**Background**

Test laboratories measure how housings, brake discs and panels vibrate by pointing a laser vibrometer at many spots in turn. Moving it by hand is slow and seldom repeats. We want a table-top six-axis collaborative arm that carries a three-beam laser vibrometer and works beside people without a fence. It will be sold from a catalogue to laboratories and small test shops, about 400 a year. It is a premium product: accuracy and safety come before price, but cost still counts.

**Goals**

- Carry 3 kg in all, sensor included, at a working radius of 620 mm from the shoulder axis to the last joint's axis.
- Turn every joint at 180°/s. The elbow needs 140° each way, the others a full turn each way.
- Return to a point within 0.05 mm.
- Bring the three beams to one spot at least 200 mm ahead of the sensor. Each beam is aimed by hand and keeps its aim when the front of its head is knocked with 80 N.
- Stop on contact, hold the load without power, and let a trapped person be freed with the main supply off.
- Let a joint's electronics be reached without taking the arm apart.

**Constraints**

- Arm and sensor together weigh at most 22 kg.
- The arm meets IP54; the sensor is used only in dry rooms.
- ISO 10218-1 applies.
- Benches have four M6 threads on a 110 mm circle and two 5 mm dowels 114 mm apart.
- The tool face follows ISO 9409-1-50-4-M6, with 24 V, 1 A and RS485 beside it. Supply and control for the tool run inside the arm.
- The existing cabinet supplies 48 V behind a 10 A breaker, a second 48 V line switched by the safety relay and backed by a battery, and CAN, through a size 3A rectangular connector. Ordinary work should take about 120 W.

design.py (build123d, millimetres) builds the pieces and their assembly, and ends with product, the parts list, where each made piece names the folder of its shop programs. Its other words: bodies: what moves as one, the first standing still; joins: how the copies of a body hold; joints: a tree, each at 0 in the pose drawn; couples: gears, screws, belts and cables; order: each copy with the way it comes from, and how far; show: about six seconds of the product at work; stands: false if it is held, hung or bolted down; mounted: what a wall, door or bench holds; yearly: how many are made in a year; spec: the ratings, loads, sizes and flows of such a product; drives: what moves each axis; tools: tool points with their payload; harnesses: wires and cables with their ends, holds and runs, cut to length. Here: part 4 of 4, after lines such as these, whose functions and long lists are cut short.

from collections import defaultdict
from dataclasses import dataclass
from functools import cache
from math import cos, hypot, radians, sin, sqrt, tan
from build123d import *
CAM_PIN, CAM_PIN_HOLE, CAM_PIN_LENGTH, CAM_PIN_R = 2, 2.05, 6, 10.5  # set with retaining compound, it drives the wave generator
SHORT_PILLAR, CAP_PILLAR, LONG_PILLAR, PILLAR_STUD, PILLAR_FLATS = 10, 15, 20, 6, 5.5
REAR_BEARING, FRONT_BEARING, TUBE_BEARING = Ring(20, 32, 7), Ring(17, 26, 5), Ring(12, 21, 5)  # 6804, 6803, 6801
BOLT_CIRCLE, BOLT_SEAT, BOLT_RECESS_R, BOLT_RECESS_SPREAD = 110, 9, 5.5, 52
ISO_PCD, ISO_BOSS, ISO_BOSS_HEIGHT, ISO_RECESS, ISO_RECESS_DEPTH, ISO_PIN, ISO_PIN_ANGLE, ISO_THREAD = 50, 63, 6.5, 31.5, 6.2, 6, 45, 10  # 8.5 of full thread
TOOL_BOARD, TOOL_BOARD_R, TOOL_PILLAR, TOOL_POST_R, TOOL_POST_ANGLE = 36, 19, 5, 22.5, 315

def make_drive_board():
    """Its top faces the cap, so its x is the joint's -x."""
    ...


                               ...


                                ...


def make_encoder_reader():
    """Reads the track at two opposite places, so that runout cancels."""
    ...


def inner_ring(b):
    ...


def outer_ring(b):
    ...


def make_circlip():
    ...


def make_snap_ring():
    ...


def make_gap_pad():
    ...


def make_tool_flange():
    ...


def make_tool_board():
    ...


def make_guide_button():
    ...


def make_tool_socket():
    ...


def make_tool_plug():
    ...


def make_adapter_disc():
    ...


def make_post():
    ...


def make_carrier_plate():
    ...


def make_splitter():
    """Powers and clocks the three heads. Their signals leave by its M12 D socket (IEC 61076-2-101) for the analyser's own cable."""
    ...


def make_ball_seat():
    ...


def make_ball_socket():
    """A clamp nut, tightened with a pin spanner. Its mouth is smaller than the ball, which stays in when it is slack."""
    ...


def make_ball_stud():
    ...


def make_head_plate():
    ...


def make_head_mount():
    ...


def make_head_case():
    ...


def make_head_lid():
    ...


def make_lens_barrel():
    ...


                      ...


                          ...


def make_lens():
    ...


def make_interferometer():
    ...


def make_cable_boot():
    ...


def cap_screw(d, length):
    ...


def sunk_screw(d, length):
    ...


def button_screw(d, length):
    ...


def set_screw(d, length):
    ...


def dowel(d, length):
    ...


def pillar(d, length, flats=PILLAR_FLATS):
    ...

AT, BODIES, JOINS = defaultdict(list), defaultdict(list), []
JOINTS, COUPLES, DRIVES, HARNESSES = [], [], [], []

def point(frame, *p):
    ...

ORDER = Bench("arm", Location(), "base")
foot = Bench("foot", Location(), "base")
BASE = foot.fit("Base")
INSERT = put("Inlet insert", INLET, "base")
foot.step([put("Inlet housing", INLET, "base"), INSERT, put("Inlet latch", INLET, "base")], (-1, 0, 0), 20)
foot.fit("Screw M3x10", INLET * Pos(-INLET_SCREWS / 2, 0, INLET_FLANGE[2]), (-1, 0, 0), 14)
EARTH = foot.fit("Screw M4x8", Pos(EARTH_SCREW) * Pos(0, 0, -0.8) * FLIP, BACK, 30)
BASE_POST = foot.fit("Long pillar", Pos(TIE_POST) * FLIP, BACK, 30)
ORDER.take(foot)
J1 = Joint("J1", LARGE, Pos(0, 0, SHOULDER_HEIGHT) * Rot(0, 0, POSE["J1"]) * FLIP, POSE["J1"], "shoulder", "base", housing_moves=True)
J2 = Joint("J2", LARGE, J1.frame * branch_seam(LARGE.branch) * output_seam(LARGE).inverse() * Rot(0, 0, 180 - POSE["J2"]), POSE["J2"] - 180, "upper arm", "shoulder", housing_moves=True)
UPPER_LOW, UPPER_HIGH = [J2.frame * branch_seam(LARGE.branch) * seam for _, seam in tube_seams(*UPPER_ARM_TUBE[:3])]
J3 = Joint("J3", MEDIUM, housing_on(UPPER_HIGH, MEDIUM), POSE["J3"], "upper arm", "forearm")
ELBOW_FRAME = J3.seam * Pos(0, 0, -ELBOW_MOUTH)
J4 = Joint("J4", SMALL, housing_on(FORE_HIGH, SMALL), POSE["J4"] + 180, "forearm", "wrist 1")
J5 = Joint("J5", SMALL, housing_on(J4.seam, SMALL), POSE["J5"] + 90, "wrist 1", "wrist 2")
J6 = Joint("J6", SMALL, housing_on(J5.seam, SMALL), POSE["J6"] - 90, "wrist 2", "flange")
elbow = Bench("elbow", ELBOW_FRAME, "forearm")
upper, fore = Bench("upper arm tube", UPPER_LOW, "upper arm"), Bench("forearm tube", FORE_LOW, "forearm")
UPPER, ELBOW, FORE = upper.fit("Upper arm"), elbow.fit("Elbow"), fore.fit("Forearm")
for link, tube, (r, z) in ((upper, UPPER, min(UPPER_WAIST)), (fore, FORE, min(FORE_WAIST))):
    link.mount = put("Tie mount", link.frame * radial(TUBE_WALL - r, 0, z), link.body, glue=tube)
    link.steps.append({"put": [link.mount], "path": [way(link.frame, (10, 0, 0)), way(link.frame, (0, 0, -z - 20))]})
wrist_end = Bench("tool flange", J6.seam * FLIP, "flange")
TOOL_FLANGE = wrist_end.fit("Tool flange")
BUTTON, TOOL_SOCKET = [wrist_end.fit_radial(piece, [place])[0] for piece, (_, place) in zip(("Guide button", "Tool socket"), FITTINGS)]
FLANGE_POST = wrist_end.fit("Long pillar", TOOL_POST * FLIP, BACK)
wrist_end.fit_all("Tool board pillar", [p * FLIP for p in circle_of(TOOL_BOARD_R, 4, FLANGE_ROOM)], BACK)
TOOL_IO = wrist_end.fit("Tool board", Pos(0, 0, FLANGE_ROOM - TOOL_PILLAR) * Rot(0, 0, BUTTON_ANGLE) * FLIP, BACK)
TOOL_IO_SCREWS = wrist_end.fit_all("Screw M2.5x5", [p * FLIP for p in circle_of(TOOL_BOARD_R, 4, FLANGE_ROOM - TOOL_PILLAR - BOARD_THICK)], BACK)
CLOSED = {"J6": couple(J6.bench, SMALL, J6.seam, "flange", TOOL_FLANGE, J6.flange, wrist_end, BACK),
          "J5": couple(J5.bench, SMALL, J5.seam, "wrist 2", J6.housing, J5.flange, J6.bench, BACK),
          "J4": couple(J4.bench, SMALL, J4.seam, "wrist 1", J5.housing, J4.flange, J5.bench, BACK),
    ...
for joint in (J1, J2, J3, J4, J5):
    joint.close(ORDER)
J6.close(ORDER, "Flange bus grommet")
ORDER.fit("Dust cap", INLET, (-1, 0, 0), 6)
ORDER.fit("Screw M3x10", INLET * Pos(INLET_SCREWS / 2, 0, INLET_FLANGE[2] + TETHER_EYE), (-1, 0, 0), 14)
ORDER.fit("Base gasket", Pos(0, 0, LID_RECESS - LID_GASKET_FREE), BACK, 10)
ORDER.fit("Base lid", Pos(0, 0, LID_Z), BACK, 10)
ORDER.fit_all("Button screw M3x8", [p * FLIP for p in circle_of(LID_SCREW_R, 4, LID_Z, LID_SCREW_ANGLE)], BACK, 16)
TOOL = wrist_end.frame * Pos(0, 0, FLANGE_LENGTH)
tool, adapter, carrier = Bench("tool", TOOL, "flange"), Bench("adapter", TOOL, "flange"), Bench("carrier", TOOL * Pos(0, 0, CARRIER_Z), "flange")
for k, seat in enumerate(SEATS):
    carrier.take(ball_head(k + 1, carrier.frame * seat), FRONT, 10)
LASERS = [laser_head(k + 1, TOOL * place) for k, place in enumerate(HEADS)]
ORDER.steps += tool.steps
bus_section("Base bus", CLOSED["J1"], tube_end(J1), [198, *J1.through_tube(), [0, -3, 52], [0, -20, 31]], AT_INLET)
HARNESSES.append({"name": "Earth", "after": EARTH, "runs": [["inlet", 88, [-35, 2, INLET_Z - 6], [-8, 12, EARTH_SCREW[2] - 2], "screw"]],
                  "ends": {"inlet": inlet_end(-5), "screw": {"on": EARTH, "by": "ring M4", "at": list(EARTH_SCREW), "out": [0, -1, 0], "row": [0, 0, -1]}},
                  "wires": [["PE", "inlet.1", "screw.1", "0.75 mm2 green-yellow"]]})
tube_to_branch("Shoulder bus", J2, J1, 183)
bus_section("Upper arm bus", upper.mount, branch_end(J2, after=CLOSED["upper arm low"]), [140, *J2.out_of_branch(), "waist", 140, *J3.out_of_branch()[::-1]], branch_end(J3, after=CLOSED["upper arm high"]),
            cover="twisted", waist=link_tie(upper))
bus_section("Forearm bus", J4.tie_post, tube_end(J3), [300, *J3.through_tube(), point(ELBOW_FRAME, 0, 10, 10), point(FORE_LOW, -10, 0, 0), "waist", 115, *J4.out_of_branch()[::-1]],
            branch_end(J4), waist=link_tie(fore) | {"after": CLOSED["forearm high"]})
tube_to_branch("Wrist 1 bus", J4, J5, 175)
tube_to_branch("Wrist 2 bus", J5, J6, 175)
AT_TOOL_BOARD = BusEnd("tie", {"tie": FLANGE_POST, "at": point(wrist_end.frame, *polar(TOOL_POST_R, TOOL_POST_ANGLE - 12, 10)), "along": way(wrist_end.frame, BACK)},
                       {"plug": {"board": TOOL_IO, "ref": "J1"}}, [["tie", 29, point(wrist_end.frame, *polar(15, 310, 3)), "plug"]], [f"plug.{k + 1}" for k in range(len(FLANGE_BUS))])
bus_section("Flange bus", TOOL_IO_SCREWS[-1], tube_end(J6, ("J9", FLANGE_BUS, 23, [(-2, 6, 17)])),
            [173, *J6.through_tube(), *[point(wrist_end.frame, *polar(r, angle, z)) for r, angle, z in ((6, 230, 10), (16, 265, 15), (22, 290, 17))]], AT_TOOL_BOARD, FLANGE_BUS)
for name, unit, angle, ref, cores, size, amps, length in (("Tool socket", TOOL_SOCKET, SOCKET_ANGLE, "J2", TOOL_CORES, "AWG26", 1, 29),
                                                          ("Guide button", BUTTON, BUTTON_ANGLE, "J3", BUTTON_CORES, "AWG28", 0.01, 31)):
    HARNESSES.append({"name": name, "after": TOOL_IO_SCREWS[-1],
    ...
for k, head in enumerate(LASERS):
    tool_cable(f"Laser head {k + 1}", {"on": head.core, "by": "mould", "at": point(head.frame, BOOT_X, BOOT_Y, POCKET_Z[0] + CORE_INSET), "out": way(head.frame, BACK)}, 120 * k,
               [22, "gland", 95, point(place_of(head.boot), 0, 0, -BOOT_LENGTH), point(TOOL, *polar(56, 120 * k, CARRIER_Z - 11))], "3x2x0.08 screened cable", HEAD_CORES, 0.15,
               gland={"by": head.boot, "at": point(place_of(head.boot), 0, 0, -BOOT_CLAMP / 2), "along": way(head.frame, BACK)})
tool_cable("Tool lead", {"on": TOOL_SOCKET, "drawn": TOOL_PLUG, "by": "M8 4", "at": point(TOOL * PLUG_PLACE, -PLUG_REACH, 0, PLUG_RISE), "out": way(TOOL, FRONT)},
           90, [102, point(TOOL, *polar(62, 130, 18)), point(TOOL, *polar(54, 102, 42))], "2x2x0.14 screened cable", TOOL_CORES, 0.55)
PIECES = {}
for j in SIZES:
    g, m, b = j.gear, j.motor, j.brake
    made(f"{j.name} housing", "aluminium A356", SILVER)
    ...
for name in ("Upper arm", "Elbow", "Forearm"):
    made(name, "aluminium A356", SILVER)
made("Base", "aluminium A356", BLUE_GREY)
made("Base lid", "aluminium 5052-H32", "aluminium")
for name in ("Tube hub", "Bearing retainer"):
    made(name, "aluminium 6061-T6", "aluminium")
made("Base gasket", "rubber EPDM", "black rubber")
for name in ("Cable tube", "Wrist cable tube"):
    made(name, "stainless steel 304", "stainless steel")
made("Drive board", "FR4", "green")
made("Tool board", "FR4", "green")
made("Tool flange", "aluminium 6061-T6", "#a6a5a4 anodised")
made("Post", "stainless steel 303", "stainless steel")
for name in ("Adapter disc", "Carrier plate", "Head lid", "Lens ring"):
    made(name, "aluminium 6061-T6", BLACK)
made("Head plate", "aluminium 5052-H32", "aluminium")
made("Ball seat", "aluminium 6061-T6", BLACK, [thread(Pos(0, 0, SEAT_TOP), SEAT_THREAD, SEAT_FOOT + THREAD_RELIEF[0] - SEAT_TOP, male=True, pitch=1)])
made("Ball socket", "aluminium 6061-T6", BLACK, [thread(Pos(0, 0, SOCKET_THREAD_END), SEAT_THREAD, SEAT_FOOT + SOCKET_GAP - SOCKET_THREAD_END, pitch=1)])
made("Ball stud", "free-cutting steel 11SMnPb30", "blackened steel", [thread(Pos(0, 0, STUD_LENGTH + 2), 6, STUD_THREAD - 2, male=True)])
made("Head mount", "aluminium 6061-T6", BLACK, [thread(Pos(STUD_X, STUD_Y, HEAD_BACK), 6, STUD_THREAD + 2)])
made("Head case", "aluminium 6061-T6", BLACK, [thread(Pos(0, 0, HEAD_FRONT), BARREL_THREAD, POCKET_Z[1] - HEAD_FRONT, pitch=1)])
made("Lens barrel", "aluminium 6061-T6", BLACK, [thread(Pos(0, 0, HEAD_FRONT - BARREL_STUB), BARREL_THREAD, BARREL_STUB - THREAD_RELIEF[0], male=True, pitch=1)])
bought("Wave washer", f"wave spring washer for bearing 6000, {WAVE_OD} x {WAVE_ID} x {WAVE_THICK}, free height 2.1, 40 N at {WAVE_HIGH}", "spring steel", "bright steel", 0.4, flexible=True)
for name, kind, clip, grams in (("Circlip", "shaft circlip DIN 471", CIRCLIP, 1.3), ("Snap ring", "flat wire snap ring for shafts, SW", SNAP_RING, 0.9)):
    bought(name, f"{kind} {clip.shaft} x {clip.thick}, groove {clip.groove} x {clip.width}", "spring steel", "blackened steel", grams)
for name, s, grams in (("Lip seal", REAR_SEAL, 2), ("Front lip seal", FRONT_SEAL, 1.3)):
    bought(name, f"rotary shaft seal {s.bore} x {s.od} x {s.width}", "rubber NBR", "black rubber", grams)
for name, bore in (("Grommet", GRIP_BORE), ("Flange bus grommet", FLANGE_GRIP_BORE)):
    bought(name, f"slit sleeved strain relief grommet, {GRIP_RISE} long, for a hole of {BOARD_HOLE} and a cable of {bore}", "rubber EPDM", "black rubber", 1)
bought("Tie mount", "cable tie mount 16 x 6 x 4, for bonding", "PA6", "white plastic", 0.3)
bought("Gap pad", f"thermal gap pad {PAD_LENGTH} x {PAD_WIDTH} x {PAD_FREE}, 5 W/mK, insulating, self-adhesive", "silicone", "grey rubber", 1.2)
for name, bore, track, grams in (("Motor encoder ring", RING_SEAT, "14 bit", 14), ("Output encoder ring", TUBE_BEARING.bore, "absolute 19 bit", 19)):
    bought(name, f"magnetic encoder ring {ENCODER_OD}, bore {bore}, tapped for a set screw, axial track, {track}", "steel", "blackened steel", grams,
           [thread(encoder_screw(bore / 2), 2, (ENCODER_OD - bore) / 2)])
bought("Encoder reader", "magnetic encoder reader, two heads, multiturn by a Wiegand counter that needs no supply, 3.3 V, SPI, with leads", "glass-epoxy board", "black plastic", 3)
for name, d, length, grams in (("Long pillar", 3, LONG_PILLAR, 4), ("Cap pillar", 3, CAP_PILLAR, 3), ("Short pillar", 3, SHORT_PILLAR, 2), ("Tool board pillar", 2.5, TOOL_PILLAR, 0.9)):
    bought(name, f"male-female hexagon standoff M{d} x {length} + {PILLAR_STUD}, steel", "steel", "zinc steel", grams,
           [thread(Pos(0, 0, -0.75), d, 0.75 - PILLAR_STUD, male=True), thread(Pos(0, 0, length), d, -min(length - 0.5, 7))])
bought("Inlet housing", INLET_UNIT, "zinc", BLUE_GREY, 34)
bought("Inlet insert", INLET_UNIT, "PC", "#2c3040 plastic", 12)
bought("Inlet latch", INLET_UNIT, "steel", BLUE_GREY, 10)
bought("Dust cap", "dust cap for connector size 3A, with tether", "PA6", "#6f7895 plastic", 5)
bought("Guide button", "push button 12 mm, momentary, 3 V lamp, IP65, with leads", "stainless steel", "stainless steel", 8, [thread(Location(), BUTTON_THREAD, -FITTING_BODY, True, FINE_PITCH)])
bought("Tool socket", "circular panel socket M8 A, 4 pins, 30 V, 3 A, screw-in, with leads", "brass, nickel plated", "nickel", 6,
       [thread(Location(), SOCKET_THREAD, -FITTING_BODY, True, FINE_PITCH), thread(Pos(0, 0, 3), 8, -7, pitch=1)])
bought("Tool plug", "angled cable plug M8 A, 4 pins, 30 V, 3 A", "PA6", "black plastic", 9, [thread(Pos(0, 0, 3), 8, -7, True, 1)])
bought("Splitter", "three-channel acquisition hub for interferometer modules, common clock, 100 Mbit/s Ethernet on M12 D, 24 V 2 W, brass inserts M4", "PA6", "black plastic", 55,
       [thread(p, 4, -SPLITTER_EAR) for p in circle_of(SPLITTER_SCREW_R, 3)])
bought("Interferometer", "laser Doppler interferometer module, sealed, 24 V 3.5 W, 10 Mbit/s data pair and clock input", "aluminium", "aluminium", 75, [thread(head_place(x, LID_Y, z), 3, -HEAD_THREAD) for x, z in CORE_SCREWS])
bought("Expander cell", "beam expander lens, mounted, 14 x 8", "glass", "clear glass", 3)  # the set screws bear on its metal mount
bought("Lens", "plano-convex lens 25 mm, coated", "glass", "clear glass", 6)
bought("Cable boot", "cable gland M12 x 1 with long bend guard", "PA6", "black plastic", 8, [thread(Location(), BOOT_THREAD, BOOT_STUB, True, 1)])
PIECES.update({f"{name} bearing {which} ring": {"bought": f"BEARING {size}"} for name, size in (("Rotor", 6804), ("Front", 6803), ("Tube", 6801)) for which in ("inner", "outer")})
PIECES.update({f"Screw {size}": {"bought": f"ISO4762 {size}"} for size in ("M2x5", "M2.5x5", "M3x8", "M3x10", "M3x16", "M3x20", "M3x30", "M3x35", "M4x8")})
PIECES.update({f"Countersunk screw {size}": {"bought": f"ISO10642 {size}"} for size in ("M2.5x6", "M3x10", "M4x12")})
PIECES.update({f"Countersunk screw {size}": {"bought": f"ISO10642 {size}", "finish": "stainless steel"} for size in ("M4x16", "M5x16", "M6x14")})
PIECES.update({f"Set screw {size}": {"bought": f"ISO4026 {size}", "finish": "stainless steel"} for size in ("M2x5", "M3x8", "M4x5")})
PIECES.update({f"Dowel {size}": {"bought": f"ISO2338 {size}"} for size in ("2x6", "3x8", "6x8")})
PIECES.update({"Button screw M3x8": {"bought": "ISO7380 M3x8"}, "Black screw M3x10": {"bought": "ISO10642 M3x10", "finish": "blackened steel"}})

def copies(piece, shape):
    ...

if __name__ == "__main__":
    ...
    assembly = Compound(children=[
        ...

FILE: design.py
        *copies("Circlip", make_circlip()),  # Circlip
        *copies("Snap ring", make_snap_ring()),  # Snap ring
        *copies("Encoder reader", make_encoder_reader()),  # Encoder reader
        *copies("Drive board", make_drive_board()),  # Drive board
        *copies("Gap pad", make_gap_pad()),  # Gap pad
        *copies("Rotor bearing inner ring", inner_ring(REAR_BEARING)),  # Rotor bearing inner ring
        *copies("Rotor bearing outer ring", outer_ring(REAR_BEARING)),  # Rotor bearing outer ring
        *copies("Front bearing inner ring", inner_ring(FRONT_BEARING)),  # Front bearing inner ring
        *copies("Front bearing outer ring", outer_ring(FRONT_BEARING)),  # Front bearing outer ring
        *copies("Tube bearing inner ring", inner_ring(TUBE_BEARING)),  # Tube bearing inner ring
        *copies("Tube bearing outer ring", outer_ring(TUBE_BEARING)),  # Tube bearing outer ring
        *copies("Motor encoder ring", make_motor_encoder_ring()),  # Motor encoder ring
        *copies("Output encoder ring", make_output_encoder_ring()),  # Output encoder ring
        *copies("Cap pillar", pillar(3, CAP_PILLAR)),  # Cap pillar
        *copies("Long pillar", pillar(3, LONG_PILLAR)),  # Long pillar
        *copies("Short pillar", pillar(3, SHORT_PILLAR)),  # Short pillar
        *copies("Tool board pillar", pillar(2.5, TOOL_PILLAR, 5)),  # Tool board pillar
        *copies("Tool flange", make_tool_flange()),  # Tool flange
        *copies("Tool board", make_tool_board()),  # Tool board
        *copies("Guide button", make_guide_button()),  # Guide button
        *copies("Tool socket", make_tool_socket()),  # Tool socket
        *copies("Tool plug", make_tool_plug()),  # Tool plug
        *copies("Adapter disc", make_adapter_disc()),  # Adapter disc
        *copies("Post", make_post()),  # Post
        *copies("Carrier plate", make_carrier_plate()),  # Carrier plate
        *copies("Splitter", make_splitter()),  # Splitter
        *copies("Ball seat", make_ball_seat()),  # Ball seat
        *copies("Ball socket", make_ball_socket()),  # Ball socket
        *copies("Ball stud", make_ball_stud()),  # Ball stud
        *copies("Head mount", make_head_mount()),  # Head mount
        *copies("Head case", make_head_case()),  # Head case
        *copies("Head lid", make_head_lid()),  # Head lid
        *copies("Head plate", make_head_plate()),  # Head plate
        *copies("Interferometer", make_interferometer()),  # Interferometer
        *copies("Cable boot", make_cable_boot()),  # Cable boot
        *copies("Lens barrel", make_lens_barrel()),  # Lens barrel
        *copies("Expander cell", make_expander_cell()),  # Expander cell
        *copies("Lens", make_lens()),  # Lens
        *copies("Lens ring", make_lens_ring()),  # Lens ring
        *copies("Screw M2x5", cap_screw(2, 5)),  # Screw M2x5
        *copies("Screw M2.5x5", cap_screw(2.5, 5)),  # Screw M2.5x5
        *copies("Screw M3x8", cap_screw(3, 8)),  # Screw M3x8
        *copies("Screw M3x10", cap_screw(3, 10)),  # Screw M3x10
        *copies("Screw M3x16", cap_screw(3, 16)),  # Screw M3x16
        *copies("Screw M3x20", cap_screw(3, 20)),  # Screw M3x20
        *copies("Screw M3x30", cap_screw(3, 30)),  # Screw M3x30
        *copies("Screw M3x35", cap_screw(3, 35)),  # Screw M3x35
        *copies("Screw M4x8", cap_screw(4, 8)),  # Screw M4x8
        *copies("Countersunk screw M2.5x6", sunk_screw(2.5, 6)),  # Countersunk screw M2.5x6
        *copies("Countersunk screw M3x10", sunk_screw(3, 10)),  # Countersunk screw M3x10
        *copies("Countersunk screw M4x12", sunk_screw(4, 12)),  # Countersunk screw M4x12
        *copies("Countersunk screw M4x16", sunk_screw(4, 16)),  # Countersunk screw M4x16
        *copies("Countersunk screw M5x16", sunk_screw(5, 16)),  # Countersunk screw M5x16
        *copies("Countersunk screw M6x14", sunk_screw(6, 14)),  # Countersunk screw M6x14
        *copies("Black screw M3x10", sunk_screw(3, 10)),  # Black screw M3x10
        *copies("Button screw M3x8", button_screw(3, 8)),  # Button screw M3x8
        *copies("Set screw M2x5", set_screw(2, 5)),  # Set screw M2x5
        *copies("Set screw M3x8", set_screw(3, 8)),  # Set screw M3x8
        *copies("Set screw M4x5", set_screw(4, 5)),  # Set screw M4x5
        *copies("Dowel 2x6", dowel(CAM_PIN, CAM_PIN_LENGTH)),  # Dowel 2x6
        *copies("Dowel 3x8", dowel(3, 8)),  # Dowel 3x8
        *copies("Dowel 6x8", dowel(6, 8)),  # Dowel 6x8
    ])

product = {
    "name": "Six-axis collaborative arm with three-head laser vibrometer",
    "yearly": 400,
    "pieces": PIECES,
    "bodies": dict(BODIES),
    "joins": JOINS,
    "joints": JOINTS,
    "couples": COUPLES,
    "drives": DRIVES,  # rated is the lesser of the motor's torque after drag and the reducer's average limit, 78 and 64 N m at J2, of which the arm with 3 kg in all asks 63
    "tools": [{"on": TOOL_FLANGE, "at": point(TOOL, 0, 0, 0), "payload_kg": 3}],
    "harnesses": HARNESSES,
    "order": ORDER.steps,
    "stands": False,
    "mounted": [BASE],
    "show": [{"move": {"J1": 35, "J2": -25, "J3": -50, "J4": -15, "J5": -30}, "seconds": 1.5},
             {"move": {"J1": -30, "J2": -15, "J3": -65, "J4": -40, "J5": 40, "J6": -150}, "seconds": 1.5},
             {"move": {"J1": 0, "J2": 0, "J3": -40, "J4": 35, "J5": 8, "J6": 215}, "seconds": 2.5},
             {"move": {"J1": 0, "J2": 0, "J3": 0, "J4": 0, "J5": 0, "J6": 0}, "seconds": 1.5}],
    "spec": {"grams": 16500 + 2400, "volts": 48, "watts": 120, "ip": 54,
             "mates": [[BASE, f"PCD {BOLT_CIRCLE}"], [TOOL_FLANGE, f"PCD {ISO_PCD}"]]},
}
